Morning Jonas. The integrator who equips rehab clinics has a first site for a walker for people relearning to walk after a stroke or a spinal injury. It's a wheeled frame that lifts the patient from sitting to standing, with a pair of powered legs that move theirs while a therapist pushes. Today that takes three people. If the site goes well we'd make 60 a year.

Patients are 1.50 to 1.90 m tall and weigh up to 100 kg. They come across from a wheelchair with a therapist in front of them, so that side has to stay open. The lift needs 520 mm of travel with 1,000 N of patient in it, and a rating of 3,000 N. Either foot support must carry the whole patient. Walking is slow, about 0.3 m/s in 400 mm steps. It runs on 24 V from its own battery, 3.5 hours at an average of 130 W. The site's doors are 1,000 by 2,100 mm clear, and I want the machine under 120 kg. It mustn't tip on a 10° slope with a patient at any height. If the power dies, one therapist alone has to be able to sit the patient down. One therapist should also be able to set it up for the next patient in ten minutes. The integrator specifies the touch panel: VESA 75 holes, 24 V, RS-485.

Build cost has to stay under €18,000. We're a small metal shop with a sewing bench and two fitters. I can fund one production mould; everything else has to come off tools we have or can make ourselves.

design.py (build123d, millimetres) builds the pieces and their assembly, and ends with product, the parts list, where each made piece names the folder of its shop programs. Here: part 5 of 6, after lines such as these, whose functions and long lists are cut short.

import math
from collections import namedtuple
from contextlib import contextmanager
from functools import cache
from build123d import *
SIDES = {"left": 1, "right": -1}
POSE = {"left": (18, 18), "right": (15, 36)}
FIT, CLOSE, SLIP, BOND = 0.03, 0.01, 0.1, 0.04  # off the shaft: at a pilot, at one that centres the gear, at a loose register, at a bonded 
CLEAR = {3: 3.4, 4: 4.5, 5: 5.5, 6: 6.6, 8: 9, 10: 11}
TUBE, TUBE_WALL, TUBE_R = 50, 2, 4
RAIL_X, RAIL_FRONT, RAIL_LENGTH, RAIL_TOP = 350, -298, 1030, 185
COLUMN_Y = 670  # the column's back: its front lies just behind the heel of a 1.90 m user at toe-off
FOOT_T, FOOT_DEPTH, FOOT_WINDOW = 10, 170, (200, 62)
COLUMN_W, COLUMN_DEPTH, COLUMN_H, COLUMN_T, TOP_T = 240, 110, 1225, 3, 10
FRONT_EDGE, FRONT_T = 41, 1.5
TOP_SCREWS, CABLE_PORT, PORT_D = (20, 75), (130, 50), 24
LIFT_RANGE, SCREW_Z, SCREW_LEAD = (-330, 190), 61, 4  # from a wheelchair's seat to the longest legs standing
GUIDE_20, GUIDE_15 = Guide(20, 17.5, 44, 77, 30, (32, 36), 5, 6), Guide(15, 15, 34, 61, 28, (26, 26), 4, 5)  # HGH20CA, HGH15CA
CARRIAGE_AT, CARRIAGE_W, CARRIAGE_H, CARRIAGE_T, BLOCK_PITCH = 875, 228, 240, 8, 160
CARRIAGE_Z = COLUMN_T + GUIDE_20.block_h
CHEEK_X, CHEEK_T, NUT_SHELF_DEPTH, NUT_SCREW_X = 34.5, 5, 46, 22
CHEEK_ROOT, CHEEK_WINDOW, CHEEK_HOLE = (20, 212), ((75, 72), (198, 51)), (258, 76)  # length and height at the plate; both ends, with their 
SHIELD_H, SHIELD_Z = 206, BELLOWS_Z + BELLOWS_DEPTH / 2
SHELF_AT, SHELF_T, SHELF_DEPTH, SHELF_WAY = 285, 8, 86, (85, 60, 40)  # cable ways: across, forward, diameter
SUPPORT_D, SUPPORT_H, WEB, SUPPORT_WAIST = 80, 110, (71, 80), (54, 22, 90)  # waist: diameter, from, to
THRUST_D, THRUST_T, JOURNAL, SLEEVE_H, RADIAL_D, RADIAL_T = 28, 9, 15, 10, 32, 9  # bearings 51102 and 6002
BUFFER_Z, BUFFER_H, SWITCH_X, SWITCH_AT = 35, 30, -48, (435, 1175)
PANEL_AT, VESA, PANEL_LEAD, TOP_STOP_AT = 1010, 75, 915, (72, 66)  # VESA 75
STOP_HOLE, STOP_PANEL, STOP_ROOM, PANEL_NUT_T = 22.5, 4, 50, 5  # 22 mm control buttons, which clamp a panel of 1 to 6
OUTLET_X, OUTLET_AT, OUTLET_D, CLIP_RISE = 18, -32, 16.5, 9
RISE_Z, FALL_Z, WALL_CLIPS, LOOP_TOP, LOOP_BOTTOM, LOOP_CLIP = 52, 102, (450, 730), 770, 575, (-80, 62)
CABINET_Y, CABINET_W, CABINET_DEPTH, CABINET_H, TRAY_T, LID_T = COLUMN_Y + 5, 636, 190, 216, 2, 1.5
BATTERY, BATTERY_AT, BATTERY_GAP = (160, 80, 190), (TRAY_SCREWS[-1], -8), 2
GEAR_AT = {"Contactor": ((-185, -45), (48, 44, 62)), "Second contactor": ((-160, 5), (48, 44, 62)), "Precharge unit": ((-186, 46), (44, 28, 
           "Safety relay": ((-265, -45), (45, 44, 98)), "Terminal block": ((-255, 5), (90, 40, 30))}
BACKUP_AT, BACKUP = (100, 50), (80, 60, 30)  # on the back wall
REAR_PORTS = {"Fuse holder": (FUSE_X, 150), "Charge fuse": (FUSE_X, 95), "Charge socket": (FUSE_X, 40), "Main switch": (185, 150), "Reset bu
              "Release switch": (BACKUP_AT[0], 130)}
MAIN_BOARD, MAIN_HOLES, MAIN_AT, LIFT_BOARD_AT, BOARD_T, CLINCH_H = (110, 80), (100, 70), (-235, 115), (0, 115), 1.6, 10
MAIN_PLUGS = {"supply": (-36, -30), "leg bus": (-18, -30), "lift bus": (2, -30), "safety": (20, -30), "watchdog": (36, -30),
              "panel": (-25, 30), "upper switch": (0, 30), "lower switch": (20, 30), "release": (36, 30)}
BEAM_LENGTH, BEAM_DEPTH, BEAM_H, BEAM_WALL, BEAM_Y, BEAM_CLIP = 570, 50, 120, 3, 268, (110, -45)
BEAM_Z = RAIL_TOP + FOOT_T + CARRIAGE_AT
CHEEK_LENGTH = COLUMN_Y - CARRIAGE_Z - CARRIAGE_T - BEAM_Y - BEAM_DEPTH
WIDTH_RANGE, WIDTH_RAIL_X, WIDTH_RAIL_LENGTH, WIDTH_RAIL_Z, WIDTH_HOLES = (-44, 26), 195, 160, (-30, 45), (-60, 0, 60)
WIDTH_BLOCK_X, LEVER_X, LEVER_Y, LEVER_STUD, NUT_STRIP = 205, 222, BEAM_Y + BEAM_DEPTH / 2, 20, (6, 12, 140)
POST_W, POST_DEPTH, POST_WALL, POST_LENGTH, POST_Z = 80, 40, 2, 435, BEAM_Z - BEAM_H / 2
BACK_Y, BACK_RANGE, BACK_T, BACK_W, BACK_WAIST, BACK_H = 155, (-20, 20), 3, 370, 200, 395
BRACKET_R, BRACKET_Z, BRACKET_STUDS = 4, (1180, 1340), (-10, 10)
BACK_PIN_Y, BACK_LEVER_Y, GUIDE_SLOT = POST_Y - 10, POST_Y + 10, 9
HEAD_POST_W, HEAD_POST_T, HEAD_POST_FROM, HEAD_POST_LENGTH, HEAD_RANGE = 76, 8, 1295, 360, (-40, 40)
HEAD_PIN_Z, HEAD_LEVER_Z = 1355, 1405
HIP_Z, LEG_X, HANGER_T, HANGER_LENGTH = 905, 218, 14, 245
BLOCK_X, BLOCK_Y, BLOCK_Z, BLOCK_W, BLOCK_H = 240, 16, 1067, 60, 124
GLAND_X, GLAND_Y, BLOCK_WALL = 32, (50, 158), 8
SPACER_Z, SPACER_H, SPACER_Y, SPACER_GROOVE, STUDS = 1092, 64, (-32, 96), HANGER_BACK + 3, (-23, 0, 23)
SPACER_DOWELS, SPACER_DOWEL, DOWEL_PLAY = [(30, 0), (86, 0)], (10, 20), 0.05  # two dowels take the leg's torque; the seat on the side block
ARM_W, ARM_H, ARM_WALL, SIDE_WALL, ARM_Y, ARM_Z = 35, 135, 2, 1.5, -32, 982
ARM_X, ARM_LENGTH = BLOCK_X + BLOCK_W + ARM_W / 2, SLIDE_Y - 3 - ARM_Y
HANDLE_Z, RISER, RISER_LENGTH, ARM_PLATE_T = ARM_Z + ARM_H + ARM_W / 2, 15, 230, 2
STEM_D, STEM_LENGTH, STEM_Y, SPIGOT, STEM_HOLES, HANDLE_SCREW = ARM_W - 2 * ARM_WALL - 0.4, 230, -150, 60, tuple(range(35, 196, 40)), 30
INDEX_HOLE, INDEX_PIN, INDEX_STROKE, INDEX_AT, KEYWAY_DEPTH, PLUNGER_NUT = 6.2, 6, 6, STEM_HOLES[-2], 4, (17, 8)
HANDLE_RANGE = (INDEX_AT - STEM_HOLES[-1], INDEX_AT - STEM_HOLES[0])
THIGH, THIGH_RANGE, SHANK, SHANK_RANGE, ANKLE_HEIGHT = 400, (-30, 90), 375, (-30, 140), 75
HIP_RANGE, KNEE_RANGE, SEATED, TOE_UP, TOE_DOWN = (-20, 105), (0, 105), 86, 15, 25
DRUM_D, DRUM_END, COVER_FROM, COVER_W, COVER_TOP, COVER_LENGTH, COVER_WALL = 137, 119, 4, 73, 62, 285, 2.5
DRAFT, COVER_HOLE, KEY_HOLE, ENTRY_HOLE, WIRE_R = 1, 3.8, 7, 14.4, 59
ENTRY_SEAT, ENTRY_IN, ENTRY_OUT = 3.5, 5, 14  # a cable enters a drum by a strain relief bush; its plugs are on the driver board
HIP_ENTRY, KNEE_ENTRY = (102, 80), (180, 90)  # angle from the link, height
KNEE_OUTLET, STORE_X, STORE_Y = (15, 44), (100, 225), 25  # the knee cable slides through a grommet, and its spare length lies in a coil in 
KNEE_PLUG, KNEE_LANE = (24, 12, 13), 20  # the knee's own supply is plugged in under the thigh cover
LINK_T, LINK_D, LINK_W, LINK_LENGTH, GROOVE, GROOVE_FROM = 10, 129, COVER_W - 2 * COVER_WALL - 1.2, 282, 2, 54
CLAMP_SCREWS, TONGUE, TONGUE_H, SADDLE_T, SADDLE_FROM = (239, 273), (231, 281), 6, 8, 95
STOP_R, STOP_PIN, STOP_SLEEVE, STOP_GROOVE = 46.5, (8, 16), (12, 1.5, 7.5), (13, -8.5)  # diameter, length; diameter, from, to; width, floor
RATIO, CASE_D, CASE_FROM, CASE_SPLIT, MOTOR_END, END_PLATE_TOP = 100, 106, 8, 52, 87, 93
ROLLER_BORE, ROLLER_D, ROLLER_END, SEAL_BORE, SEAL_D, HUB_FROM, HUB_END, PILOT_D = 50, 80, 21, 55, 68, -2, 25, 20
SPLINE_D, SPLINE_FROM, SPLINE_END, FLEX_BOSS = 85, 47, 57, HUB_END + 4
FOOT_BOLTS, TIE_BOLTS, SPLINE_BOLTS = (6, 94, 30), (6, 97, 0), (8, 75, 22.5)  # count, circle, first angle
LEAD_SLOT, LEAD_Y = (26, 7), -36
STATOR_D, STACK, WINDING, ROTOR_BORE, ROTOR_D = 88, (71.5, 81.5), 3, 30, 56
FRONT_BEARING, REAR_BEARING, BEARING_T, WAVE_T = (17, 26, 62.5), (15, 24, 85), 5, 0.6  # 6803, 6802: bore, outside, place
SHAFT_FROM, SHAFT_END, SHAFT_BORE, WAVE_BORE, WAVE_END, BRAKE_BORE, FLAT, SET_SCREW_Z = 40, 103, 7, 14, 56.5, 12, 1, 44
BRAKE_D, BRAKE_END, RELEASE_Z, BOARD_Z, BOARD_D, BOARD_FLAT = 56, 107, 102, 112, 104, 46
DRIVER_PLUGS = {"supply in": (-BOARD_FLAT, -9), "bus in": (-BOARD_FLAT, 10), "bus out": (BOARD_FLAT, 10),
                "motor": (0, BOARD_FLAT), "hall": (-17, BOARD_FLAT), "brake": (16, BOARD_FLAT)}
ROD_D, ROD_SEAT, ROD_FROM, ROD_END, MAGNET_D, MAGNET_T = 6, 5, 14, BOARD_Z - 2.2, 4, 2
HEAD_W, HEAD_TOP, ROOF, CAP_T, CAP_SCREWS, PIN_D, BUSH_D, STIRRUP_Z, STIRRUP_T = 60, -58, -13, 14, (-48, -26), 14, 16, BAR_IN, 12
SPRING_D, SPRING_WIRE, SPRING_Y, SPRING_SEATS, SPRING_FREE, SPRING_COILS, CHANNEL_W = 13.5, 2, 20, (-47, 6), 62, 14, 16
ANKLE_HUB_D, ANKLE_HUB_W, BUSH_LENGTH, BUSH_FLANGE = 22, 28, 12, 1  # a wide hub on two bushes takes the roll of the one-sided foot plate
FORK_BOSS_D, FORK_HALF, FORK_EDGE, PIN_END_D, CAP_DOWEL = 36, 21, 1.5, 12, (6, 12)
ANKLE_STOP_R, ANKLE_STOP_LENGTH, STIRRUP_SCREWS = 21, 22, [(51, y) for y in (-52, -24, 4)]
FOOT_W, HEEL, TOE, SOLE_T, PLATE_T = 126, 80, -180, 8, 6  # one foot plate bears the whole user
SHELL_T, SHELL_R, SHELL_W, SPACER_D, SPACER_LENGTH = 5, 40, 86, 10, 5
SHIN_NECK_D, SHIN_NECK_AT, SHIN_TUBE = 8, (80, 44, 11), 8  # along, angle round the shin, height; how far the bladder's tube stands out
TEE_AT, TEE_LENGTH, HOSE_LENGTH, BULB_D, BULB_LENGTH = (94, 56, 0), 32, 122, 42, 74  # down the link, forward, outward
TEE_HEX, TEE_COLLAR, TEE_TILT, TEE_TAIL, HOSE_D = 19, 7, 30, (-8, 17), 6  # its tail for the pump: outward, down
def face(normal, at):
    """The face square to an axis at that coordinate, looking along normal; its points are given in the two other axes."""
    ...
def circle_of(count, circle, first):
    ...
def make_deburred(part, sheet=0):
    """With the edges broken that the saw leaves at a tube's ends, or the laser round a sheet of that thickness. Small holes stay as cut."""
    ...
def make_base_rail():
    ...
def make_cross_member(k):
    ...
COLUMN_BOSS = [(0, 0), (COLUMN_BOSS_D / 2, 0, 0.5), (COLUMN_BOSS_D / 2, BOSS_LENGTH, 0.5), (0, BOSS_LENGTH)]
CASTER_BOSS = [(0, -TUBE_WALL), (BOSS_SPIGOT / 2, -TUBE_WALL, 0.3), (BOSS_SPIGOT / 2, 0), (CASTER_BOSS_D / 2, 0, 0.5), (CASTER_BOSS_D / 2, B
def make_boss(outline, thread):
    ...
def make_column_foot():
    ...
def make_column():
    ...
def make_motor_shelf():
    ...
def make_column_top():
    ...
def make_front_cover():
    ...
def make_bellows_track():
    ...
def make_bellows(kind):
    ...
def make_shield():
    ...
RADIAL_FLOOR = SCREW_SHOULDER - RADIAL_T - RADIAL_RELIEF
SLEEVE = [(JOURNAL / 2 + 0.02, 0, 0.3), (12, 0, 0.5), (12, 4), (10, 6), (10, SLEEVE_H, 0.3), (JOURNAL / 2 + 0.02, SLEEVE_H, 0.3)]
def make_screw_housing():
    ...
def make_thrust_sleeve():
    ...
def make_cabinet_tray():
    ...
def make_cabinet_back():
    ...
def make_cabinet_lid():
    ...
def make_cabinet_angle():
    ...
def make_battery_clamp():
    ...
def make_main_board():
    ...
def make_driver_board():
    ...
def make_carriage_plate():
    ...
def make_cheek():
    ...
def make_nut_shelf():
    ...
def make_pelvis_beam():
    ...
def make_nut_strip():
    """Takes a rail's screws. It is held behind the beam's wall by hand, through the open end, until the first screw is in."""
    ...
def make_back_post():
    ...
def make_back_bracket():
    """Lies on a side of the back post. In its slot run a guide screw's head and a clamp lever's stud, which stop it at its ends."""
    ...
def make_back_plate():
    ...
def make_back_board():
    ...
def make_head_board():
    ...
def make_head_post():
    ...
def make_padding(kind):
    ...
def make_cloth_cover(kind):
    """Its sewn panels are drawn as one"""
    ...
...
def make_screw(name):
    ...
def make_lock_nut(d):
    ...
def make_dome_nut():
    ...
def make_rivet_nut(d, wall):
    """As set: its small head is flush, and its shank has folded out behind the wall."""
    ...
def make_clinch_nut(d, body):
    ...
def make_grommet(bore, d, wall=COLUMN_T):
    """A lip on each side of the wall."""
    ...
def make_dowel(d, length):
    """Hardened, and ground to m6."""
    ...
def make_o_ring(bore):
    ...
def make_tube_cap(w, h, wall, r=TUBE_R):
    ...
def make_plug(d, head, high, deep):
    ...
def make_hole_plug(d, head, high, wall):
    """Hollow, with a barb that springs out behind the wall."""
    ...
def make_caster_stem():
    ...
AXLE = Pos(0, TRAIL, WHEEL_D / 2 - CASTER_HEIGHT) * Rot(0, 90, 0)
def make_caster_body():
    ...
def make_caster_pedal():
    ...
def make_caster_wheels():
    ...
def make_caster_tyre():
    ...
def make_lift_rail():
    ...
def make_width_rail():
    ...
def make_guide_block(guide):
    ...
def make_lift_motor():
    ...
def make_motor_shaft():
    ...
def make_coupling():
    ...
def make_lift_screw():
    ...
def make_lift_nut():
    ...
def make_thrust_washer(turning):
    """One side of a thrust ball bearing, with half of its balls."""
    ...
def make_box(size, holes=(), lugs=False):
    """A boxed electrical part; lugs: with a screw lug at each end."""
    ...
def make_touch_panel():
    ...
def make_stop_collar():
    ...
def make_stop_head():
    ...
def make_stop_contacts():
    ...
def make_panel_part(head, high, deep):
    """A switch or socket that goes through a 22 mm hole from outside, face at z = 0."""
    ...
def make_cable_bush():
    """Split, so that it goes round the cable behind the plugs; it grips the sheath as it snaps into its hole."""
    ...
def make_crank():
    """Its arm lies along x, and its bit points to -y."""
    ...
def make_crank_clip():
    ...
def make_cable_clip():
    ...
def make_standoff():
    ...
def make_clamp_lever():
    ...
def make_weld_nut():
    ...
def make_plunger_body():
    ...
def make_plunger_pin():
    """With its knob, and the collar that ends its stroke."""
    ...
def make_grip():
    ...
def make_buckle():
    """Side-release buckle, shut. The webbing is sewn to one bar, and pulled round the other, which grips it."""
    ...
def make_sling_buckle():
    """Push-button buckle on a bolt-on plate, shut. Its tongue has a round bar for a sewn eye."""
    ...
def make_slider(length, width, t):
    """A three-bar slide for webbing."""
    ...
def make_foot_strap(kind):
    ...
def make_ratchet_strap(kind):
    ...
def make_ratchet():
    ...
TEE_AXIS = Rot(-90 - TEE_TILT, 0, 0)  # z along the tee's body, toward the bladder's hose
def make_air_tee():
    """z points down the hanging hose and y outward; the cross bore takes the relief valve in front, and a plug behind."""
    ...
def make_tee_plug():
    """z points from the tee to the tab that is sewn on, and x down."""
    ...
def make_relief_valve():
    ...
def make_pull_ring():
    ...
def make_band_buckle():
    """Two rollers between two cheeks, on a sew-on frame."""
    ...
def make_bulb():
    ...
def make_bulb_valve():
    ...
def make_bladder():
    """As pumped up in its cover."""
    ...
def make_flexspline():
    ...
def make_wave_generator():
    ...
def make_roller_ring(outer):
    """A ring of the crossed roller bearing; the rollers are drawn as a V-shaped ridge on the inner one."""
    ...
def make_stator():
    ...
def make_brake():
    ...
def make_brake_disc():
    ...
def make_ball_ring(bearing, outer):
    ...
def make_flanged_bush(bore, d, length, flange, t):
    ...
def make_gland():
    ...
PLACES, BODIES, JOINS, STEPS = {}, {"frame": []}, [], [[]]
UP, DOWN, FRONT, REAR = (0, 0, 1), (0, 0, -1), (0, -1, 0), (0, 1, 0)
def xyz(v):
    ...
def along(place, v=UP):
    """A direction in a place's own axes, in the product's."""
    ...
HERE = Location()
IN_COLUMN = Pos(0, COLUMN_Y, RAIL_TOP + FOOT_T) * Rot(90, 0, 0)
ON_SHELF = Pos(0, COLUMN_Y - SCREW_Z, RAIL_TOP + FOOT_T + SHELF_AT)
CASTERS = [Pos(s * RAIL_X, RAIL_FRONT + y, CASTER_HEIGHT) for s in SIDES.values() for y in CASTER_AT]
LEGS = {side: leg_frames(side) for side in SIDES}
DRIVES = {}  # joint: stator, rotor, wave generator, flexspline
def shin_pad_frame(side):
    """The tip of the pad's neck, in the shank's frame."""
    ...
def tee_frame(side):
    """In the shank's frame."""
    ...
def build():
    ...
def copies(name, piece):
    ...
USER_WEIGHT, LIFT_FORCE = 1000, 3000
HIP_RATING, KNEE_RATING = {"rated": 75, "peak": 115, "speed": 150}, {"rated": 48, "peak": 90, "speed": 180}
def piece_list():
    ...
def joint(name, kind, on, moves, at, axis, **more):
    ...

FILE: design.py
def mechanism():
    """Joints, stops, gearing and drives."""
    seated = {f"{side} {name}": SEATED - angle for side in SIDES for name, angle in zip(("hip", "knee"), POSE[side])}
    joints = [joint("lift", "slide", "frame", "carriage", IN_COLUMN * Pos(0, CARRIAGE_AT, CARRIAGE_Z), UP, range=list(LIFT_RANGE), after=seated),
              joint("lift screw", "hinge", "frame", "screw", ON_SHELF, UP),
              joint("backrest depth", "slide", "carriage", "backrest", Pos(0, BACK_LEVER_Y, BRACKET_Z[0]), REAR, range=list(BACK_RANGE), holds_by=["Clamp lever-3", "Back bracket-1"]),
              joint("headrest height", "slide", "carriage", "headrest", Pos(0, BEAM_Y, HEAD_LEVER_Z), UP, range=list(HEAD_RANGE), holds_by=["Clamp lever-7", "Head post-1"])]
    stops = [{"joint": "lift", "at": end, "between": ["Carriage plate-1", f"Lift buffer-{k}"]} for k, end in enumerate(LIFT_RANGE, 1)]
    couples = [{"follows": "lift screw", "drive": "lift", "ratio": -360 / SCREW_LEAD, "between": ["Lift screw-1", "Lift nut-1"], "unit": True}]
    drives = [{"joint": "lift", "by": ["Lift motor-1", "Lift motor shaft-1"], "rated": LIFT_FORCE, "peak": 1.5 * LIFT_FORCE, "speed": 28, "brake": True}]
    springs, raised = [], {"lift": LIFT_RANGE[1]}
    for k, at in enumerate(CASTERS, 1):
        joints += [joint(f"swivel {k}", "hinge", "frame", f"caster {k}", at, UP), joint(f"wheel {k}", "hinge", f"caster {k}", f"wheel {k}", at * AXLE, (1, 0, 0))]
    for k, (side, s) in enumerate(SIDES.items(), 1):
        leg, (hip, knee) = LEGS[side], POSE[side]
        pelvis, thigh, bar, shank, lower, foot = (f"{side} {part}" for part in ("pelvis", "thigh", "thigh bar", "shank", "shank bar", "foot"))
        joints += [joint(f"{side} width", "slide", "carriage", pelvis, Pos(s * WIDTH_BLOCK_X, BEAM_Y, BEAM_Z), (s, 0, 0), range=list(WIDTH_RANGE), holds_by=[f"Clamp lever-{k}", f"Slide plate {side}-1"]),
                   joint(f"{side} plunger", "slide", pelvis, f"{side} plunger", PLACES["Plunger pin"][k - 1], (s, 0, 0), range=[0, INDEX_STROKE], holds_by=[f"Plunger pin-{k}", f"Plunger body-{k}"]),
                   joint(f"{side} handle reach", "slide", pelvis, f"{side} handle", Pos(s * ARM_X, STEM_Y + INDEX_AT, HANDLE_Z), REAR, range=list(HANDLE_RANGE),
                         after={f"{side} plunger": INDEX_STROKE}, holds_by=[f"Plunger pin-{k}", f"Handle stem-{k}"]),
                   joint(f"{side} hip", "hinge", pelvis, thigh, leg.thigh, (-1, 0, 0), range=[a - hip for a in HIP_RANGE]),
                   joint(f"{side} thigh length", "slide", thigh, bar, leg.thigh * Pos(CLAMP_SCREWS[0], 0, 0), along(leg.thigh, (1, 0, 0)), range=list(THIGH_RANGE), after=raised, holds_by=[f"Saddle-{2 * k}", f"Thigh bar-{k}"]),
                   joint(f"{side} knee", "hinge", bar, shank, leg.shank, (1, 0, 0), range=[a - knee for a in KNEE_RANGE]),
                   joint(f"{side} shank length", "slide", shank, lower, leg.shank * Pos(CLAMP_SCREWS[0], 0, 0), along(leg.shank, (1, 0, 0)), range=list(SHANK_RANGE), after=raised, holds_by=[f"Saddle-{2 * k - 1}", f"Shank bar-{k}"]),
                   joint(f"{side} ankle", "hinge", lower, foot, leg.ankle, (-1, 0, 0), range=[-TOE_UP - TOE_DOWN, 0], after=raised)]
        stops += [{"joint": f"{side} ankle", "at": end, "between": [f"Stirrup-{k}", f"Ankle stop dowel-{k}"]} for end in (-TOE_UP - TOE_DOWN, 0)]
        seats = [xyz((leg.ankle * Pos(x, s * SPRING_Y, STIRRUP_Z)).position) for x in SPRING_SEATS]
        springs.append({"copy": f"Toe spring-{k}", "from": [lower, seats[0]], "to": [foot, seats[1]]})
        for name, link, at, axis, rating in ((f"{side} hip", thigh, leg.thigh, (-1, 0, 0), HIP_RATING), (f"{side} knee", shank, leg.shank, (1, 0, 0), KNEE_RATING)):
            stator, rotor, generator, flexspline = DRIVES[name]
            joints.append(joint(f"{name} rotor", "hinge", link, f"{name} rotor", at, axis))
            couples.append({"follows": f"{name} rotor", "drive": name, "ratio": RATIO, "between": [generator, flexspline], "unit": True})
            drives.append({"joint": name, "by": [stator, rotor], **rating, "brake": True})
    return {"joints": joints, "stops": stops, "couples": couples, "drives": drives, "springs": springs}


def tolerances():
    """The registers and seats that keep bearings, gear and motor in line, and the dowel holes on which each leg hangs."""
    def seat(d, z, size, position=0.03):
        return {"at": [d / 2, 0, z], "size": size, "position": position, "ra": 0.8}

    def level_at(r, z):
        return {"at": [r, 0, z], "place": 0.05}

    def piece(datums, *features):
        return {"general": "ISO 2768-mK", **({"datums": datums} if datums else {}), "features": list(features)}

    def dowel_holes(points, z):
        return [{"at": [x, y, z], "size": "H7", "position": 0.03} for x, y in points]

    front, rear = FRONT_BEARING[2] + 2, REAR_BEARING[2] + 2
    eye = piece([[PILOT_D / 2 + 3, 0, HUB_FROM], [PILOT_D / 2, 0, HUB_FROM - 2]], seat(PILOT_D, HUB_FROM - 2, "H7"))
    blocks = {f"Side block {side}": piece(None, *dowel_holes([(y - BLOCK_Y, s * (SPACER_Z - BLOCK_Z + z)) for y, z in SPACER_DOWELS], 5)) for side, s in SIDES.items()}
    return {"Gear housing": piece([[ROLLER_D / 2 - 2, 0, ROLLER_END], [ROLLER_D / 2, 0, ROLLER_END - 5]],
                                  seat(ROLLER_D, ROLLER_END - 5, "H7"), seat(SPLINE_D, CASE_SPLIT - 3, "H7"), level_at(CASE_D / 2 - 2, CASE_FOOT)),
            "Output hub": piece([[ROLLER_BORE / 2 + 2, 0, ROLLER_END], [ROLLER_BORE / 2, 0, ROLLER_END - 5]], seat(ROLLER_BORE, ROLLER_END - 5, "h6"),
                                seat(PILOT_D - CLOSE, HUB_END + 1, "h6", 0.025), seat(PILOT_D - FIT, HUB_FROM - 1, "h7"), level_at(PILOT_D / 2 + 3, HUB_FROM + CLAMP_GAP)),
            "Clamp ring": piece([[SEAL_BORE / 2 - 1.2, 0, CASE_FROM], [SEAL_BORE / 2, 0, 3]],
                                seat(2 * CLAMP_RING[0][0], 3, "H7"), seat(SEAL_BORE, 3, "h9"), level_at(SEAL_BORE / 2 - 1.2, HUB_FROM)),
            "Rotor shaft": piece([[FRONT_BEARING[0] / 2 + 0.6, 0, FRONT_BEARING[2] + BEARING_T], [FRONT_BEARING[0] / 2, 0, front]],
                                 seat(FRONT_BEARING[0], front, "js5", 0.01), seat(REAR_BEARING[0], rear, "js5", 0.01), seat(WAVE_BORE - CLOSE, WAVE_END - 4, "h6", 0.01),
                                 seat(ROTOR_BORE - BOND, STACK[1] - 5, "h7", 0.05), seat(BRAKE_BORE - BOND, END_PLATE_TOP - 0.5, "h8", 0.05)),
            "Motor housing": piece(None, seat(SPLINE_D, CASE_SPLIT + 3, "H7"), seat(STATOR_D, MOTOR_END - 1, "H7"), seat(FRONT_BEARING[1], front, "H7")),
            "End plate": piece(None, seat(STATOR_D - FIT, MOTOR_END - 1, "h7"), seat(REAR_BEARING[1], rear, "H7")),
            "Hanger": eye, "Thigh bar": eye, **blocks,
            "Hanger block": piece(None, *dowel_holes(SPACER_DOWELS, SPACER_T - 5)),
            "Screw housing": piece([[THRUST_D / 2 - 2, 0, WEB[1]], [RADIAL_D / 2, 0, SUPPORT_H - 5]], seat(RADIAL_D, SUPPORT_H - 5, "H7"),
                                   seat(THRUST_D + SLIP, WEB[1] + 4, "H9", 0.05), level_at(RADIAL_D / 2 - 0.5, RADIAL_FLOOR)),
            "Thrust sleeve": piece([[10, 0, 0], [SLEEVE[0][0], 0, 5]], seat(2 * SLEEVE[0][0], 5, "H8"), level_at(9, SLEEVE_H))}


def run(body, at, corners, radius):
    """Points and directions of a cable that follows these corners on one body, with bends of that radius."""
    points = [(at * Pos(c)).position for c in corners]
    ways = [(b - a).normalized() for a, b in zip(points, points[1:])]
    out = [(points[0], ways[0])]
    for corner, before, after in zip(points[1:], ways, ways[1:]):
        reach = radius * math.tan(math.radians(before.get_angle(after)) / 2)
        out += [(corner - before * reach, before), (corner + after * reach, after)]
    out.append((points[-1], ways[-1]))
    return [[body, xyz(p), xyz(way)] for k, (p, way) in enumerate(out) if k == 0 or (p - out[k - 1][0]).length > 1]


def cable(d, *runs, finish="black rubber"):
    return {"d": d, "finish": finish, "through": [point for body, at, corners in runs for point in run(body, at, corners, 3.1 * d)]}


RED, GREY = "#c0281e rubber", "#707278 rubber"
CORE_D, CORE_R = 2.2, CASE_D / 2 + 2.6  # 1.5 mm2 in PTFE, or the bus pair with the release core; their way round a drive
REAR_WALL = CABINET_Y + CABINET_DEPTH / 2
BOARD_FACE, IN_PLUG = REAR_WALL - CLINCH_H - BOARD_T, 7
PORT_Y, PORT_Z = COLUMN_Y - CABLE_PORT[1], RAIL_TOP + FOOT_T + CABLE_PORT[0]


def fixed(d, *corners, finish="black rubber"):
    return cable(d, ("frame", HERE, corners), finish=finish)


def terminal(name, x, y, height):
    """From a terminal on top of a part in the cabinet straight up to that height."""
    (x0, y0), size = GEAR_AT[name]
    return [(x0 + x, CABINET_Y + y0 + y, z) for z in (RAIL_TOP + TRAY_T + size[2], height)]


def main_plug(name, reach=20):
    x, z = MAIN_PLUGS[name]
    return [(MAIN_AT[0] + x, BOARD_FACE - y, RAIL_TOP + MAIN_AT[1] + z) for y in (6, 6 + reach)]


def lift_plug(name, reach, pin=0):
    x, z = DRIVER_PLUGS[name]
    spots = [(x + pin, z + k) for k in (-IN_PLUG * (name == "motor"), reach)] if z == BOARD_FLAT else [(x - k, z + pin) for k in (-IN_PLUG * bool(pin), reach)]
    return [(LIFT_BOARD_AT[0] + x, BOARD_FACE - 2.5, RAIL_TOP + LIFT_BOARD_AT[1] + z) for x, z in spots]


def rear_port(name, deep, x=0, z=0):
    return REAR_PORTS[name][0] + x, REAR_WALL - deep, RAIL_TOP + REAR_PORTS[name][1] + z


def cabinet_cables():
    battery = REAR_WALL - (CABINET_Y + BATTERY_AT[1] + BATTERY[1] / 2)
    block, relay, first, second, precharge = (lambda *at, name=name: terminal(name, *at) for name in ("Terminal block", "Safety relay", "Contactor", "Second contactor", "Precharge unit"))
    backup = lambda x, z: (BACKUP_AT[0] + x, REAR_WALL - 23, RAIL_TOP + BACKUP_AT[1] + z)
    return [fixed(5, rear_port("Fuse holder", battery), rear_port("Fuse holder", 42), finish=RED),
            fixed(5, rear_port("Fuse holder", 30, -10), rear_port("Main switch", 30, 10), finish=RED),
            fixed(5, rear_port("Main switch", 30, z=-10), rear_port("Main switch", 30, z=-45), (135, CABINET_Y + 47, 288), (-168, CABINET_Y + 47, 288), *first(17, 10, 288)[::-1], finish=RED),
            fixed(5, *first(-13, 6, 268), *second(-18, -13, 268)[::-1], finish=RED),
            fixed(5, *second(-18, 2, 275), *block(27, -7, 275)[::-1], finish=RED),
            fixed(5, (180, REAR_WALL - battery, 242), (180, CABINET_Y + 54, 242), (-216, CABINET_Y + 54, 242), *block(39, 10, 242)[::-1]),
            fixed(3, rear_port("Charge socket", 24), rear_port("Charge socket", battery)),
            fixed(3, rear_port("Charge socket", 18, z=10), rear_port("Charge fuse", 18, z=-10), finish=RED),
            fixed(3, rear_port("Charge fuse", 30, z=10), rear_port("Fuse holder", 30, z=-10), finish=RED),
            fixed(2.4, *first(7, 17, 258), *block(39, -7, 258)[::-1], finish=RED),
            *[fixed(4, *block(x, 7, main_plug(name)[0][2]), *main_plug(name)[::-1]) for name, x in (("supply", -38), ("leg bus", -26))],
            fixed(3, *main_plug("lift bus", 14), (-100, CABINET_Y + 61, 308), *lift_plug("bus in", 20)[::-1], finish=GREY),
            *[fixed(CORE_D, *block(-8 - pin, 7, 252 + pin), (-195, CABINET_Y + 59, 255 + pin), (-100, CABINET_Y + 59, 285 + pin), *lift_plug("supply in", 20, pin)[::-1], finish=colour)
              for pin, colour in ((-2.5, RED), (2.5, "black rubber"))],
            fixed(3, *block(-37, -7, 303), *relay(-16, 8, 303)[::-1]),
            *[fixed(3, *relay(x, 16, z), (MAIN_AT[0] + MAIN_PLUGS[name][0], CABINET_Y + 33, z - 15), *main_plug(name)[::-1], finish=GREY) for name, x, z in (("safety", 3, 312), ("watchdog", 15, 306))],
            fixed(4, *relay(15, -15, 300), *first(-13, -15, 300)[::-1]),
            fixed(4, *relay(15, -3, 306), *second(16, -13, 306)[::-1]),
            fixed(3, *relay(15, 7, 298), *precharge(-8, -8, 298)[::-1]),
            fixed(4, *precharge(12, 0, 278), *second(0, 10, 278)[::-1], finish=RED),
            fixed(4, *relay(-10, 2, RAIL_TOP + CABINET_H - PANEL_NUT_T - 40)),
            fixed(3, *relay(-16, 16, 340), (-240, CABINET_Y + 25, 350), rear_port("Reset button", 65), rear_port("Reset button", 30)),
            fixed(3, *block(25, 14, 228), (-230, REAR_WALL - 23, 228), backup(-BACKUP[0] / 2, -7)),
            fixed(3, backup(0, BACKUP[1] / 2), rear_port("Release switch", 23, z=-10), finish=RED),
            fixed(3, rear_port("Release switch", 23, z=10), rear_port("Release switch", 23, z=67), (-180, CABINET_Y + 57, 382), *main_plug("release")[::-1], finish=RED)]

def column_cables():
    """The lift's motor, Hall and brake cables, and the signal cables that rise along the back wall behind the carriage."""
    foot, lane_y = RAIL_TOP + FOOT_T, COLUMN_Y - 12

    def rising(y, z, way_x, lane):
        return [(-160, PORT_Y + y, PORT_Z + z), (way_x, PORT_Y + y, PORT_Z + z), (way_x, PORT_Y + y, foot + SHELF_AT + 25), (lane, lane_y, foot + SHELF_AT + 105)]

    def to_motor(y, height, side_y):
        return [(140, side_y, height), (142, PORT_Y + y, PORT_Z + 4), (75, PORT_Y + y, PORT_Z + 4)]

    stop_x, stop_y, stop_z = -TOP_STOP_AT[0] + 10, COLUMN_Y - TOP_STOP_AT[1] + 19, foot + COLUMN_H - 25
    lower, upper = (foot + y - 18 for y in SWITCH_AT)
    return [fixed(6, *lift_plug("motor", 24), (10, CABINET_Y + 35, 372), *to_motor(-4, 372, CABINET_Y + 35), (27, PORT_Y - 4, PORT_Z + 4)),
            fixed(4, *lift_plug("hall", 16), (-10, CABINET_Y + 20, 360), *to_motor(5, 355, CABINET_Y + 20), (50, PORT_Y - 5, foot + 73), (21, PORT_Y - 5, foot + 73), finish=GREY),
            fixed(3, *lift_plug("brake", 14), (30, CABINET_Y + 50, 360), (134, CABINET_Y + 50, 345), (134, PORT_Y - 7, PORT_Z - 2), (60, PORT_Y - 7, PORT_Z - 2), (45, PORT_Y - 11, foot + 100), (28, PORT_Y - 11, foot + 100)),
            fixed(3, *main_plug("lower switch", 35), *rising(-7, -2, -72, SWITCH_X), (SWITCH_X, lane_y, lower), finish=GREY),
            fixed(3, *main_plug("upper switch", 45), *rising(0, 7.5, -74, -30), (-30, lane_y, upper - 60), (SWITCH_X, lane_y, upper - 25), (SWITCH_X, lane_y, upper), finish=GREY),
            fixed(4, *main_plug("panel", 55), *rising(5, 4, -80, -8), (0, lane_y - 5, foot + PANEL_LEAD - 60), (0, lane_y - 5, foot + PANEL_LEAD),
                  (0, COLUMN_Y + 18, foot + PANEL_LEAD), (0, COLUMN_Y + 18, foot + PANEL_AT - 70)),
            fixed(4, *terminal("Safety relay", 3, -15, PORT_Z + 4), *rising(-5, 4, -78, -22), (-22, lane_y, stop_z), (stop_x, lane_y, stop_z), (stop_x, stop_y, stop_z))]


def round_drum(r, start, end, z):
    count = math.ceil(abs(end - start) / 22)
    return [(*circle_of(1, 2 * r, start + (end - start) * k / count)[0], z) for k in range(count + 1)]


def from_bush(entry, rise, end):
    """A core leaves the sheath in the bush at (angle, height), turns in front of the motor housing, and runs round it to the angle end."""
    angle, z = entry[0] % 360, entry[1] + rise
    return [(*circle_of(1, DRUM_D - 2 * ENTRY_IN - 2, angle)[0], z), *round_drum(CORE_R, angle, end, z)]


def drive_cables(link, at, entry, turn):
    """Inside a drum: phases, Hall sensors and brake to the driver. Supply and bus run from the bush round to the angle turn
    and back, which is the slack to lift the cover off and unplug it."""
    low, high, rim = END_PLATE_TOP + 3.5, BOARD_Z - 2.5, WIRE_R

    def folded(name, start, pin=0):
        x = DRIVER_PLUGS[name][0] + pin
        return link, at, [*start, (x, -rim, low), (x, -rim, high), (x, IN_PLUG * (name == "motor") - BOARD_FLAT, high)]

    from_stator = lambda x: [(x, LEAD_Y, STACK[1] + WINDING), (x, LEAD_Y, low)]
    out = [cable(2, folded("motor", from_stator(pin), pin), finish=RED) for pin in (-3.5, 0, 3.5)]
    out += [cable(2, folded("hall", from_stator(-9)), finish=GREY), cable(2, folded("brake", [(DRIVER_PLUGS["brake"][0], -23, low)]))]
    for k, (name, pin, colour) in enumerate(LEG_CORES):
        (x, y), r = DRIVER_PLUGS[name + " in"], CORE_R + 2.6 * k
        plug, back = 180 + math.degrees(math.asin((y + pin) / r)), turn + math.copysign(3 * k, turn - 180)
        out.append(cable(CORE_D, (link, at, [*from_bush(entry, (1 - k) * CORE_D, back), *round_drum(r, back, plug, high), (x + IN_PLUG * bool(pin), -y - pin, high)]), finish=colour))
    return out


LEG_CORES = (("supply", 2.5, "black rubber"), ("supply", -2.5, RED), ("bus", 0, GREY))  # plug, pin, colour
HOSES = {"left": ((84, 62, 38), (114, 68, 57), (140, 68, 82), (136, 70, 101), (108, 74, 90), (68, 78, 54), (18, 78, 8)),  # down the shank, forward, outward
         "right": ((70, 58, 50), (108, 56, 74), (165, 58, 54), (182, 62, 28), (152, 64, 6), (112, 70, 22), (82, 74, 52), (104, 72, 77), (181, 68, 80), (250, 68, 67), (272, 70, 36), (250, 72, -8))}


def air_hose(side):
    """From the tee to the bladder; the slack that lets the pad be moved hangs in loops."""
    s, shank = SIDES[side], LEGS[side].shank
    port, neck = shank * tee_frame(side) * TEE_AXIS * Pos(0, 0, TEE_LENGTH / 2 + TEE_COLLAR), shank * shin_pad_frame(side) * Pos(0, 0, -SHIN_TUBE)
    points = [port.position, *[(shank * Pos(x, -s * y, z)).position for x, y, z in HOSES[side]], neck.position]
    ways = [along(port), *[xyz((after - before).normalized()) for before, after in zip(points, points[2:])], along(neck)]
    return {"d": HOSE_D, "finish": "black rubber", "through": [[f"{side} shank", xyz(point), way] for point, way in zip(points, ways)]}


def leg_cables(side):
    s, leg = SIDES[side], LEGS[side]
    pelvis, thigh, shank = (f"{side} {part}" for part in ("pelvis", "thigh", "shank"))
    sided = lambda *corners: [(s * x, y, z) for x, y, z in corners]
    lane = CABINET_Y + 27
    start = [*terminal("Terminal block", 13, 7, 262), (-130, lane, 264), (147, lane, 290), (147, PORT_Y, PORT_Z - 4.5)] if s > 0 else [*terminal("Terminal block", 13, -7, PORT_Z - 4.5), (-170, PORT_Y, PORT_Z - 4.5)]
    foot, wall_x, loop_x = RAIL_TOP + FOOT_T, COLUMN_W / 2 - COLUMN_T - CLIP_RISE, CHEEK_X - CLIP_RISE
    rise_y, fall_y, loop_y = (COLUMN_Y - z for z in (RISE_Z, FALL_Z, LOOP_CLIP[1]))
    in_column = sided((90, PORT_Y, PORT_Z - 4.5), (90, PORT_Y, foot + SHELF_AT + 25), (wall_x, rise_y, foot + SHELF_AT + 105), (wall_x, rise_y, foot + LOOP_TOP), (wall_x, fall_y, foot + LOOP_TOP),
                      (wall_x, fall_y, foot + LOOP_BOTTOM + 40))
    window_y, clip_y, clip_z = BEAM_Y + BEAM_DEPTH + CHEEK_LENGTH - CHEEK_HOLE[0], BEAM_Y + BEAM_DEPTH + CLIP_RISE, BEAM_Z + BEAM_CLIP[1]
    on_carriage = sided((loop_x, loop_y, foot + LOOP_BOTTOM + 40), (loop_x, loop_y, BEAM_Z + LOOP_CLIP[0] + 10), (OUTLET_X, loop_y, BEAM_Z + OUTLET_AT), (OUTLET_X, COLUMN_Y - SHIELD_Z - 60, BEAM_Z + OUTLET_AT),
                        (OUTLET_X, window_y, BEAM_Z), (80, window_y, BEAM_Z),
                        (80, clip_y, clip_z), (BEAM_CLIP[0] + 45, clip_y, clip_z), (BEAM_CLIP[0] + 60, clip_y, clip_z - 45))
    gland_x, gland_z, (front_y, rear_y) = BLOCK_X + GLAND_X, BLOCK_Z - BLOCK_H / 2 - 25, (BLOCK_Y + y for y in GLAND_Y)
    in_block = sided((gland_x - 45, rear_y + 35, gland_z - 40), (gland_x, rear_y, gland_z - 40), (gland_x, rear_y, BLOCK_Z), (gland_x, front_y, BLOCK_Z),
                     (gland_x, front_y, gland_z - 26), (gland_x + 26, 190, gland_z - 26), (gland_x + 26, 190, gland_z - 58))  # the loop behind the drum is long enough for the hip's whole range
    out = [cable(8, ("frame", HERE, start + in_column), ("carriage", HERE, on_carriage), (pelvis, HERE, in_block), (thigh, leg.thigh * HIP_PORTS[s], [(0, 0, 90), (0, 0, -ENTRY_IN)]))]
    out += drive_cables(thigh, leg.thigh, (s * HIP_ENTRY[0], HIP_ENTRY[1]), 180 + s * 50) + drive_cables(shank, leg.shank, KNEE_ENTRY, 110)
    forward = lambda *corners: [(x, -s * y, z) for x, y, z in corners]
    high, low, (near, far), (outlet, z) = BOARD_Z - 2.5, LINK_T + CLIP_RISE, STORE_X, KNEE_OUTLET
    sheath, plug_ends = near + 25, (near - KNEE_PLUG[0] / 2, near + KNEE_PLUG[0] / 2)
    for _, pin, colour in LEG_CORES[:2]:  # the knee's supply passes the hip driver by
        down = [*from_bush((s * HIP_ENTRY[0], HIP_ENTRY[1]), pin / 2, 180 - s * (158 + pin)), *forward((WIRE_R, pin - 12, 38), (WIRE_R + 12, KNEE_LANE + pin, low), (plug_ends[0], KNEE_LANE + pin, low))]
        for corners in (down, forward((plug_ends[1], KNEE_LANE + pin, low), (sheath, KNEE_LANE + pin / 2, low))):
            out.append(cable(CORE_D, (thigh, leg.thigh, corners), finish=colour))
    x, y = DRIVER_PLUGS["bus out"]
    out.append(cable(CORE_D, (thigh, leg.thigh, [(x, -y, high), (WIRE_R + 2, -y, high), (WIRE_R + 2, -y, 46), *forward((near - 8, KNEE_LANE, low + 9), (plug_ends[1], KNEE_LANE, low + 7), (sheath, KNEE_LANE, low + 2))]), finish=GREY))
    coil = forward((sheath, KNEE_LANE, low), (near + 55, KNEE_LANE, low), (far - 30, STORE_Y, 35), (far, STORE_Y, 35), (far, -STORE_Y, 35), (near, -STORE_Y, 38), (near, STORE_Y, z),
                   (far, STORE_Y, z), (COVER_LENGTH - 20, outlet, z), (COVER_LENGTH + 2, outlet, z))
    mouth, end = ((leg.shank * KNEE_PORT * Pos(0, 0, at)).position for at in (ENTRY_OUT, -ENTRY_IN))
    turn = [[thigh, xyz((leg.thigh * Pos(COVER_LENGTH + 39, -s * 38, z + 10)).position), along(leg.thigh, (0, -s, 0.5))],
            [shank, xyz(mouth + Vector(along(leg.shank, (-28, -s * 36, 8)))), along(leg.shank, (-0.2, s, 0.2))], *[[shank, xyz(at), along(leg.shank * KNEE_PORT, DOWN)] for at in (mouth, end)]]
    out.append({"d": 8, "finish": "#2c2c30 fabric", "through": run(thigh, leg.thigh, coil, STORE_Y - 0.2) + turn})
    return out + [air_hose(side)]


def reach(height, ahead, pitch=0, rise=0):
    """Hip, knee and ankle angles for a foot whose print lies that far ahead of a hip at that height. It tips on its toe (pitch > 0) or on its heel."""
    pivot = TOE if pitch > 0 else HEEL
    ankle = Vector(0, -pivot, ANKLE_HEIGHT + PLATE_T + SOLE_T).rotate(Axis.X, pitch) + Vector(0, pivot - ahead, rise + SOLE_PLAY - height)
    knee = math.acos((ankle.length ** 2 - THIGH ** 2 - SHANK ** 2) / (2 * THIGH * SHANK))
    hip = math.atan2(-ankle.Y, -ankle.Z) + math.asin(SHANK * math.sin(knee) / ankle.length)
    return math.degrees(hip), math.degrees(knee), min(0, math.degrees(knee - hip) - TOE_UP - pitch)


WALK_HEIGHT, STEP, SOLE_PLAY, SIT_BACK = 858, 400, 4, 320
# One leg through two steps, in equal times: print ahead, pitch, rise. Heel strike, three times flat, heel off, and three times swinging
STRIDE = ((200, -14, 0), (100, 0, 0), (0, 0, 0), (-100, 0, 0), (-200, 6, 0), (-280, 26, 40), (-70, 20, 30), (170, -2, 35))


def gait():
    """Sets the feet down, sits, rises, then walks two steps while the frame is pushed forward."""
    def pose(height, feet, roll, seconds):
        angles = {f"{side} {name}": round(a - drawn, 1) for side, foot in zip(SIDES, feet)
                  for name, a, drawn in zip(("hip", "knee", "ankle"), reach(height, *foot), (*POSE[side], 0))}
        return {"move": {**angles, "lift": height - HIP_Z, "roll": roll}, "seconds": seconds}
    seat = HIP_Z + LIFT_RANGE[0]
    rising = [pose(height, [(ahead,)] * 2, -ahead, 0.35) for height, ahead in ((seat, SIT_BACK), (680, 270), (770, 200), (830, 110), (WALK_HEIGHT, 0))]
    walking = [pose(WALK_HEIGHT, (STRIDE[k % 8], STRIDE[(k + 4) % 8]), (k - 6) * STEP / 4, 0.3) for k in range(6, 15)]
    at_rest = {"move": {**dict.fromkeys(walking[0]["move"], 0), "roll": 2 * STEP}, "seconds": 0.6}
    return [*rising[::-1], *rising[1:], *walking, at_rest]


if __name__ == "__main__":
    build()
    assembly = Compound(children=[
        *copies("Base rail", make_deburred(make_base_rail())),  # Base rail
        *copies("Front member", make_deburred(make_cross_member(0))),  # Front member
        *copies("Rear member", make_deburred(make_cross_member(1))),  # Rear member
        *copies("Caster boss", make_boss(CASTER_BOSS, 12)),  # Caster boss
        *copies("Column boss", make_boss(COLUMN_BOSS, 10)),  # Column boss
        *copies("Rail cap", make_tube_cap(TUBE, TUBE, TUBE_WALL)),  # Rail cap
        *copies("Rail plug", make_hole_plug(8, 11, 1, TUBE_WALL)),  # Rail plug
        *copies("Base rivet nut M4", make_rivet_nut(4, TUBE_WALL)),  # Base rivet nut M4
        *copies("Post rivet nut M5", make_rivet_nut(5, POST_WALL)),  # Post rivet nut M5
        *copies("Post rivet nut M6", make_rivet_nut(6, POST_WALL)),  # Post rivet nut M6
        *copies("Beam rivet nut M6", make_rivet_nut(6, BEAM_WALL)),  # Beam rivet nut M6
        *copies("Caster stem", make_caster_stem()),  # Caster stem
        *copies("Caster body", make_caster_body()),  # Caster body
        *copies("Caster pedal", make_caster_pedal()),  # Caster pedal
        *copies("Caster wheels", make_caster_wheels()),  # Caster wheels
        *copies("Caster tyre", make_caster_tyre()),  # Caster tyre
        *copies("Column foot", make_column_foot()),  # Column foot
        *copies("Column", make_deburred(make_column(), COLUMN_T)),  # Column
        *copies("Motor shelf", make_motor_shelf()),  # Motor shelf
        *copies("Column top", make_column_top()),  # Column top
        *copies("Front cover", make_deburred(make_front_cover(), FRONT_T)),  # Front cover
        *copies("Lower bellows", make_bellows("Lower")),  # Lower bellows
        *copies("Upper bellows", make_bellows("Upper")),  # Upper bellows
        *copies("Bellows track", make_bellows_track()),  # Bellows track
        *copies("Gland nut", make_ring(16, 21.5, 0, 4)),  # Gland nut
        *copies("Crank", make_crank()),  # Crank
        *copies("Crank clip", make_crank_clip()),  # Crank clip
        *copies("Grommet", make_grommet(20, PORT_D)),  # Grommet
        *copies("Panel grommet", make_grommet(8, 12)),  # Panel grommet
        *copies("Cable clip", make_cable_clip()),  # Cable clip
        *copies("Lift rail", make_lift_rail()),  # Lift rail
        *copies("Lift block", make_guide_block(GUIDE_20)),  # Lift block
        *copies("End switch", make_box((18, 36, 27), [(face("-z", 0)([(0, -11), (0, 11)]), 4, 9)])),  # End switch
        *copies("Touch panel", make_touch_panel()),  # Touch panel
        *copies("Screw housing", make_screw_housing()),  # Screw housing
        *copies("Thrust sleeve", make_thrust_sleeve()),  # Thrust sleeve
        *copies("Thrust housing washer", make_thrust_washer(False)),  # Thrust housing washer
        *copies("Thrust shaft washer", make_thrust_washer(True)),  # Thrust shaft washer
        *copies("Screw bearing outer ring", make_ball_ring((JOURNAL, RADIAL_D), True)),  # Screw bearing outer ring
        *copies("Screw bearing inner ring", make_ball_ring((JOURNAL, RADIAL_D), False)),  # Screw bearing inner ring
        *copies("Lift screw", make_lift_screw()),  # Lift screw
        *copies("Lift nut", make_lift_nut()),  # Lift nut
        *copies("Bearing lock nut", make_ring(JOURNAL, 25, 0, 8)),  # Bearing lock nut
        *copies("Coupling", make_coupling()),  # Coupling
        *copies("Lift motor", make_lift_motor()),  # Lift motor
        *copies("Lift motor shaft", make_motor_shaft()),  # Lift motor shaft
        *copies("Lift buffer", make_turned((0, -9), (3, -9), (3, 0), (10, 0), (10, BUFFER_H, 2), (0, BUFFER_H))),  # Lift buffer
        *copies("Screw bush", make_flanged_bush(12.04, 16.02, TOP_T, 22, 2)),  # Screw bush
        *copies("Stop collar", make_stop_collar()),  # Stop collar
        *copies("Stop button", make_stop_head()),  # Stop button
        *copies("Stop contacts", make_stop_contacts()),  # Stop contacts
        *copies("Panel nut", make_ring(22, 29, 0, PANEL_NUT_T)),  # Panel nut
        *copies("Cabinet tray", make_deburred(make_cabinet_tray(), TRAY_T)),  # Cabinet tray
        *copies("Cabinet lid", make_deburred(make_cabinet_lid(), LID_T)),  # Cabinet lid
        *copies("Cabinet angle", make_cabinet_angle()),  # Cabinet angle
        *copies("Cabinet back", make_deburred(make_cabinet_back(), TRAY_T)),  # Cabinet back
        *copies("Battery clamp", make_battery_clamp()),  # Battery clamp
        *copies("Battery", make_box(BATTERY)),  # Battery
        *copies("Battery pad", make_box((100, BATTERY[1] - 10, 2.5))),  # Battery pad
        *copies("Contactor", make_box(GEAR_AT["Contactor"][1], lugs=True)),  # Contactor
        *copies("Second contactor", make_box(GEAR_AT["Second contactor"][1], lugs=True)),  # Second contactor
        *copies("Precharge unit", make_box(GEAR_AT["Precharge unit"][1], lugs=True)),  # Precharge unit
        *copies("Backup supply", make_box(BACKUP, lugs=True)),  # Backup supply
        *copies("Safety relay", make_box(GEAR_AT["Safety relay"][1], lugs=True)),  # Safety relay
        *copies("Terminal block", make_box(GEAR_AT["Terminal block"][1], lugs=True)),  # Terminal block
        *copies("Fuse holder", make_panel_part(28, 16, 42)),  # Fuse holder
        *copies("Charge fuse", make_panel_part(28, 16, 42)),  # Charge fuse
        *copies("Main switch", make_panel_part(44, 24, 42)),  # Main switch
        *copies("Charge socket", make_panel_part(28, 6, 24)),  # Charge socket
        *copies("Reset button", make_panel_part(28, 8, 30)),  # Reset button
        *copies("Release switch", make_panel_part(30, 20, 30)),  # Release switch
        *copies("Clinch standoff", make_ring(3, 4.2, 0, CLINCH_H)),  # Clinch standoff
        *copies("Clinch stud", make_ring(0, 4, 0, 12)),  # Clinch stud
        *copies("Clinch nut M4", make_clinch_nut(4, 7.9)),  # Clinch nut M4
        *copies("Clinch nut M5", make_clinch_nut(5, 8.7)),  # Clinch nut M5
        *copies("Main board", make_main_board()),  # Main board
        *copies("Driver board", make_driver_board()),  # Driver board
        *copies("Carriage plate", make_carriage_plate()),  # Carriage plate
        *copies("Cheek", make_deburred(make_cheek(), CHEEK_T)),  # Cheek
        *copies("Nut shelf", make_nut_shelf()),  # Nut shelf
        *copies("Shield", make_shield()),  # Shield
        *copies("Pelvis beam", make_deburred(make_pelvis_beam())),  # Pelvis beam
        *copies("Nut strip", make_nut_strip()),  # Nut strip
        *copies("Back post", make_deburred(make_back_post())),  # Back post
        *copies("Seat webbing", make_seat_webbing()),  # Seat webbing
        *copies("Seat pad", make_seat_pad()),  # Seat pad
        *copies("Sling eye", make_sling_eye()),  # Sling eye
        *copies("Leg tab", make_leg_tab()),  # Leg tab
        *copies("Leg loop", make_leg_loop()),  # Leg loop
        *copies("Leg pad", make_leg_pad()),  # Leg pad
        *copies("Sling buckle", make_sling_buckle()),  # Sling buckle
        *copies("Beam cap", make_tube_cap(BEAM_DEPTH, BEAM_H, BEAM_WALL)),  # Beam cap
        *copies("Post cap", make_tube_cap(POST_W, POST_DEPTH, POST_WALL)),  # Post cap
        *copies("Back plate", make_back_plate()),  # Back plate
        *copies("Back bracket", make_back_bracket()),  # Back bracket
        *copies("Back board", make_back_board()),  # Back board
        *copies("Back pad", make_padding("Back")),  # Back pad
        *copies("Back pad cover", make_cloth_cover("Back")),  # Back pad cover
        *copies("Chest belt", make_belt("Chest")),  # Chest belt
        *copies("Chest webbing", make_belt_webbing("Chest")),  # Chest webbing
        *copies("Belt loop", make_belt_loop()),  # Belt loop
        *copies("Waist belt", make_belt("Waist")),  # Waist belt
        *copies("Waist webbing", make_belt_webbing("Waist")),  # Waist webbing
        *copies("Buckle", make_buckle()),  # Buckle
        *copies("Webbing slide", make_slider(46, 20, 4)),  # Webbing slide
        *copies("Shoulder strap", make_shoulder_strap()),  # Shoulder strap
        *copies("Shoulder pad", make_padding("Shoulder")),  # Shoulder pad
        *copies("Shoulder pad cover", make_cloth_cover("Shoulder")),  # Shoulder pad cover
        *copies("Strap clamp", make_strap_clamp()),  # Strap clamp
        *copies("Shoulder tab", make_shoulder_tab()),  # Shoulder tab
        *copies("Ladder lock", make_slider(32, 30, 5)),  # Ladder lock
        *copies("Head post", make_head_post()),  # Head post
        *copies("Head board", make_head_board()),  # Head board
        *copies("Head pad", make_padding("Head")),  # Head pad
        *copies("Head pad cover", make_cloth_cover("Head")),  # Head pad cover
        *copies("Clamp lever", make_clamp_lever()),  # Clamp lever
        *copies("Width rail", make_width_rail()),  # Width rail
        *copies("Width block", make_guide_block(GUIDE_15)),  # Width block
        *copies("Slide plate left", make_slide_plate(1)),  # Slide plate left
        *copies("Slide plate right", make_slide_plate(-1)),  # Slide plate right
        *copies("Side block left", make_side_block(1)),  # Side block left
        *copies("Side block right", make_side_block(-1)),  # Side block right
        *copies("Cable gland", make_gland()),  # Cable gland
        *copies("Blanking plug", make_plug(16, 19, 8, 8)),  # Blanking plug
        *copies("Hanger block", make_hanger_block()),  # Hanger block
        *copies("Block dowel", make_dowel(*SPACER_DOWEL)),  # Block dowel
        *copies("Side arm left", make_deburred(make_side_arm(1))),  # Side arm left
        *copies("Side arm right", make_deburred(make_side_arm(-1))),  # Side arm right
        *copies("Arm tube", make_deburred(make_arm_tube())),  # Arm tube
        *copies("Arm riser", make_deburred(make_arm_riser())),  # Arm riser
        *copies("Arm plate", make_arm_plate()),  # Arm plate
        *copies("Arm pad", make_padding("Arm")),  # Arm pad
        *copies("Arm pad cover", make_cloth_cover("Arm")),  # Arm pad cover
        *copies("Arm cap", make_tube_cap(ARM_W, ARM_H, SIDE_WALL)),  # Arm cap
        *copies("Arm tube cap", make_tube_cap(ARM_W, ARM_W, ARM_WALL)),  # Arm tube cap
        *copies("Riser cap", make_tube_cap(RISER, RISER, 1.5, 2)),  # Riser cap
        *copies("Arm plug", make_hole_plug(12, 15, 1, SIDE_WALL)),  # Arm plug
        *copies("Handle stem", make_handle_stem()),  # Handle stem
        *copies("Plunger nut", make_weld_nut()),  # Plunger nut
        *copies("Plunger body", make_plunger_body()),  # Plunger body
        *copies("Plunger pin", make_plunger_pin()),  # Plunger pin
        *copies("Handle", make_handle()),  # Handle
        *copies("Grip", make_grip()),  # Grip
        *copies("Pad plate", make_pad_plate()),  # Pad plate
        *copies("Side pad", make_padding("Side")),  # Side pad
        *copies("Side pad cover", make_cloth_cover("Side")),  # Side pad cover
        *copies("Hanger", make_hanger()),  # Hanger
        *copies("Link plate", make_link_plate()),  # Link plate
        *copies("Thigh bar", make_thigh_bar()),  # Thigh bar
        *copies("Shank bar", make_shank_bar()),  # Shank bar
        *copies("Saddle", make_saddle()),  # Saddle
        *copies("Thigh cover", make_thigh_cover()),  # Thigh cover
        *copies("Shank cover", make_shank_cover()),  # Shank cover
        *copies("Cable bush", make_cable_bush()),  # Cable bush
        *copies("Knee plug", make_box(KNEE_PLUG)),  # Knee plug
        *copies("Drum plug", make_hole_plug(ENTRY_HOLE, 19, 1.5, ENTRY_SEAT)),  # Drum plug
        *copies("Knee grommet", make_grommet(9, ENTRY_HOLE, ENTRY_SEAT)),  # Knee grommet
        *copies("Gear housing", make_gear_housing()),  # Gear housing
        *copies("Motor housing", make_motor_housing()),  # Motor housing
        *copies("End plate", make_end_plate()),  # End plate
        *copies("Output hub", make_output_hub()),  # Output hub
        *copies("Clamp ring", make_clamp_ring()),  # Clamp ring
        *copies("Rotor shaft", make_rotor_shaft()),  # Rotor shaft
        *copies("Sensor rod", make_sensor_rod()),  # Sensor rod
        *copies("Stop pin", make_ring(0, STOP_PIN[0] + 0.012, -STOP_PIN[1] / 2, STOP_PIN[1] / 2)),  # Stop pin
        *copies("Stop sleeve", make_ring(STOP_PIN[0] + BOND, *STOP_SLEEVE)),  # Stop sleeve
        *copies("Output bearing outer ring", make_roller_ring(True)),  # Output bearing outer ring
        *copies("Output bearing inner ring", make_roller_ring(False)),  # Output bearing inner ring
        *copies("Lip seal", make_turned((SEAL_BORE / 2, 3), (30, 0), (SEAL_D / 2, 0), (SEAL_D / 2, 7), (32.5, 7), (32.5, 1.5), (30.5, 1.5), (29, 5), (SEAL_BORE / 2, 5))),  # Lip seal
        *copies("O-ring 80", make_o_ring(ROLLER_D)),  # O-ring 80
        *copies("O-ring 85", make_o_ring(SPLINE_D)),  # O-ring 85
        *copies("Circular spline", make_ring(63, SPLINE_D, SPLINE_FROM, SPLINE_END, [(face("+z", SPLINE_END)(circle_of(*SPLINE_BOLTS)), CLEAR[4], 10)])),  # Circular spline
        *copies("Flexspline", make_flexspline()),  # Flexspline
        *copies("Wave generator", make_wave_generator()),  # Wave generator
        *copies("Stator", make_stator()),  # Stator
        *copies("Rotor", make_ring(ROTOR_BORE, ROTOR_D, *STACK)),  # Rotor
        *copies("Knee stator", make_stator()),  # Knee stator
        *copies("Knee rotor", make_ring(ROTOR_BORE, ROTOR_D, *STACK)),  # Knee rotor
        *copies("Front bearing outer ring", make_ball_ring(FRONT_BEARING, True)),  # Front bearing outer ring
        *copies("Front bearing inner ring", make_ball_ring(FRONT_BEARING, False)),  # Front bearing inner ring
        *copies("Rear bearing outer ring", make_ball_ring(REAR_BEARING, True)),  # Rear bearing outer ring
        *copies("Rear bearing inner ring", make_ball_ring(REAR_BEARING, False)),  # Rear bearing inner ring
        *copies("Wave spring", make_ring(20.5, 23.8, -0.02, WAVE_T + 0.02)),  # Wave spring
        *copies("Brake", make_brake()),  # Brake
        *copies("Brake disc", make_brake_disc()),  # Brake disc
        *copies("Sensor magnet", make_ring(0, MAGNET_D, 0, MAGNET_T)),  # Sensor magnet
        *copies("Board standoff", make_standoff()),  # Board standoff
        *copies("Ankle cap", make_ankle_cap()),  # Ankle cap
        *copies("Stirrup", make_stirrup()),  # Stirrup
        *copies("Ankle pin", make_ankle_pin()),  # Ankle pin
        *copies("Ankle bush", make_flanged_bush(PIN_D + 0.01, BUSH_D + 0.04, BUSH_LENGTH - BUSH_FLANGE, ANKLE_HUB_D, BUSH_FLANGE)),  # Ankle bush

        *copies("Toe spring", make_toe_spring()),  # Toe spring
        *copies("Foot plate", make_foot_plate()),  # Foot plate
        *copies("Sole", make_sole()),  # Sole
        *copies("Instep strap", make_foot_strap("instep")),  # Instep strap
        *copies("Short strap", make_foot_strap("toe")),  # Short strap
        *copies("Instep ratchet strap", make_ratchet_strap("instep")),  # Instep ratchet strap
        *copies("Short ratchet strap", make_ratchet_strap("toe")),  # Short ratchet strap
        *copies("Ratchet", make_ratchet()),  # Ratchet
        *copies("Link band", make_link_band()),  # Link band
        *copies("Band slider", make_band_buckle()),  # Band slider
        *copies("Thigh shell", make_thigh_shell()),  # Thigh shell
        *copies("Thigh pad", make_thigh_pad()),  # Thigh pad
        *copies("Thigh webbing", make_thigh_webbing()),  # Thigh webbing
        *copies("Webbing clamp", make_webbing_clamp()),  # Webbing clamp
        *copies("Shin shell", make_shin_shell()),  # Shin shell
        *copies("Cuff spacer", make_ring(5.3, SPACER_D, 0, SPACER_LENGTH)),  # Cuff spacer
        *copies("Shin pad", make_cloth_cover("Shin")),  # Shin pad
        *copies("Shin strap", make_shin_strap()),  # Shin strap
        *copies("Shin tab", make_shin_tab()),  # Shin tab
        *copies("Air bladder", make_bladder()),  # Air bladder
        *copies("Hose tee", make_air_tee()),  # Hose tee
        *copies("Tee plug", make_tee_plug()),  # Tee plug
        *copies("Relief valve", make_relief_valve()),  # Relief valve
        *copies("Pull ring", make_pull_ring()),  # Pull ring
        *copies("Pump hose", make_ring(4, 7, 0, HOSE_LENGTH)),  # Pump hose
        *copies("Pump valve", make_bulb_valve()),  # Pump valve
        *copies("Pump bulb", make_bulb()),  # Pump bulb
        *copies("Dowel 4x10", make_ring(0, 4, 0, 10)),  # Dowel 4x10
        *copies("Ankle stop dowel", make_dowel(6, ANKLE_STOP_LENGTH)),  # Ankle stop dowel
        *copies("Cap dowel", make_dowel(*CAP_DOWEL)),  # Cap dowel
        *copies("Washer M5", make_ring(5.3, 10, 0, 1)),  # Washer M5
        *copies("Lock nut M4", make_lock_nut(4)),  # Lock nut M4
        *copies("Dome nut M4", make_dome_nut()),  # Dome nut M4
        *copies("Lock nut M8", make_lock_nut(8)),  # Lock nut M8
        *copies("Button screw M3x8", make_screw("Button screw M3x8")),  # Button screw M3x8
        *copies("Button screw M4x10", make_screw("Button screw M4x10")),  # Button screw M4x10
        *copies("Button screw M4x12", make_screw("Button screw M4x12")),  # Button screw M4x12
        *copies("Button screw M4x16", make_screw("Button screw M4x16")),  # Button screw M4x16
        *copies("Button screw M8x60", make_screw("Button screw M8x60")),  # Button screw M8x60
        *copies("Cap screw M3x16", make_screw("Cap screw M3x16")),  # Cap screw M3x16
        *copies("Cap screw M4x16", make_screw("Cap screw M4x16")),  # Cap screw M4x16
        *copies("Cap screw M4x20", make_screw("Cap screw M4x20")),  # Cap screw M4x20
        *copies("Cap screw M4x50", make_screw("Cap screw M4x50")),  # Cap screw M4x50
        *copies("Cap screw M5x25", make_screw("Cap screw M5x25")),  # Cap screw M5x25
        *copies("Cap screw M6x25", make_screw("Cap screw M6x25")),  # Cap screw M6x25
        *copies("Cap screw M10x35", make_screw("Cap screw M10x35")),  # Cap screw M10x35
        *copies("Thread lock button screw M3x5", make_screw("Thread lock button screw M3x5")),  # Thread lock button screw M3x5
        *copies("Thread lock button screw M4x6", make_screw("Thread lock button screw M4x6")),  # Thread lock button screw M4x6
        *copies("Thread lock button screw M4x10", make_screw("Thread lock button screw M4x10")),  # Thread lock button screw M4x10
        *copies("Thread lock button screw M4x12", make_screw("Thread lock button screw M4x12")),  # Thread lock button screw M4x12
        *copies("Thread lock button screw M5x14", make_screw("Thread lock button screw M5x14")),  # Thread lock button screw M5x14
        *copies("Thread lock button screw M5x16", make_screw("Thread lock button screw M5x16")),  # Thread lock button screw M5x16
        *copies("Thread lock button screw M5x30", make_screw("Thread lock button screw M5x30")),  # Thread lock button screw M5x30
        *copies("Thread lock button screw M6x10", make_screw("Thread lock button screw M6x10")),  # Thread lock button screw M6x10
        *copies("Thread lock button screw M8x16", make_screw("Thread lock button screw M8x16")),  # Thread lock button screw M8x16
        *copies("Thread lock cap screw M4x10", make_screw("Thread lock cap screw M4x10")),  # Thread lock cap screw M4x10
        *copies("Thread lock cap screw M4x12", make_screw("Thread lock cap screw M4x12")),  # Thread lock cap screw M4x12
        *copies("Thread lock cap screw M5x12", make_screw("Thread lock cap screw M5x12")),  # Thread lock cap screw M5x12
        *copies("Thread lock cap screw M5x20", make_screw("Thread lock cap screw M5x20")),  # Thread lock cap screw M5x20
        *copies("Thread lock cap screw M6x12", make_screw("Thread lock cap screw M6x12")),  # Thread lock cap screw M6x12
        *copies("Thread lock cap screw M6x16", make_screw("Thread lock cap screw M6x16")),  # Thread lock cap screw M6x16
        *copies("Thread lock cap screw M8x20", make_screw("Thread lock cap screw M8x20")),  # Thread lock cap screw M8x20
        *copies("Thread lock cap screw M8x30", make_screw("Thread lock cap screw M8x30")),  # Thread lock cap screw M8x30
        *copies("Thread lock countersunk screw M4x14", make_screw("Thread lock countersunk screw M4x14")),  # Thread lock countersunk screw M4x14
        *copies("Thread lock countersunk screw M5x16", make_screw("Thread lock countersunk screw M5x16")),  # Thread lock countersunk screw M5x16
        *copies("Thread lock set screw M4x6", make_screw("Thread lock set screw M4x6")),  # Thread lock set screw M4x6
    ])
    product = {
        "name": "Lower limb rehabilitation exoskeleton walker",
        "yearly": 60,
        "pieces": piece_list(),
        "bodies": BODIES,
        "joins": JOINS,
        "order": STEPS[0],
        **mechanism(),
        "tolerances": tolerances(),
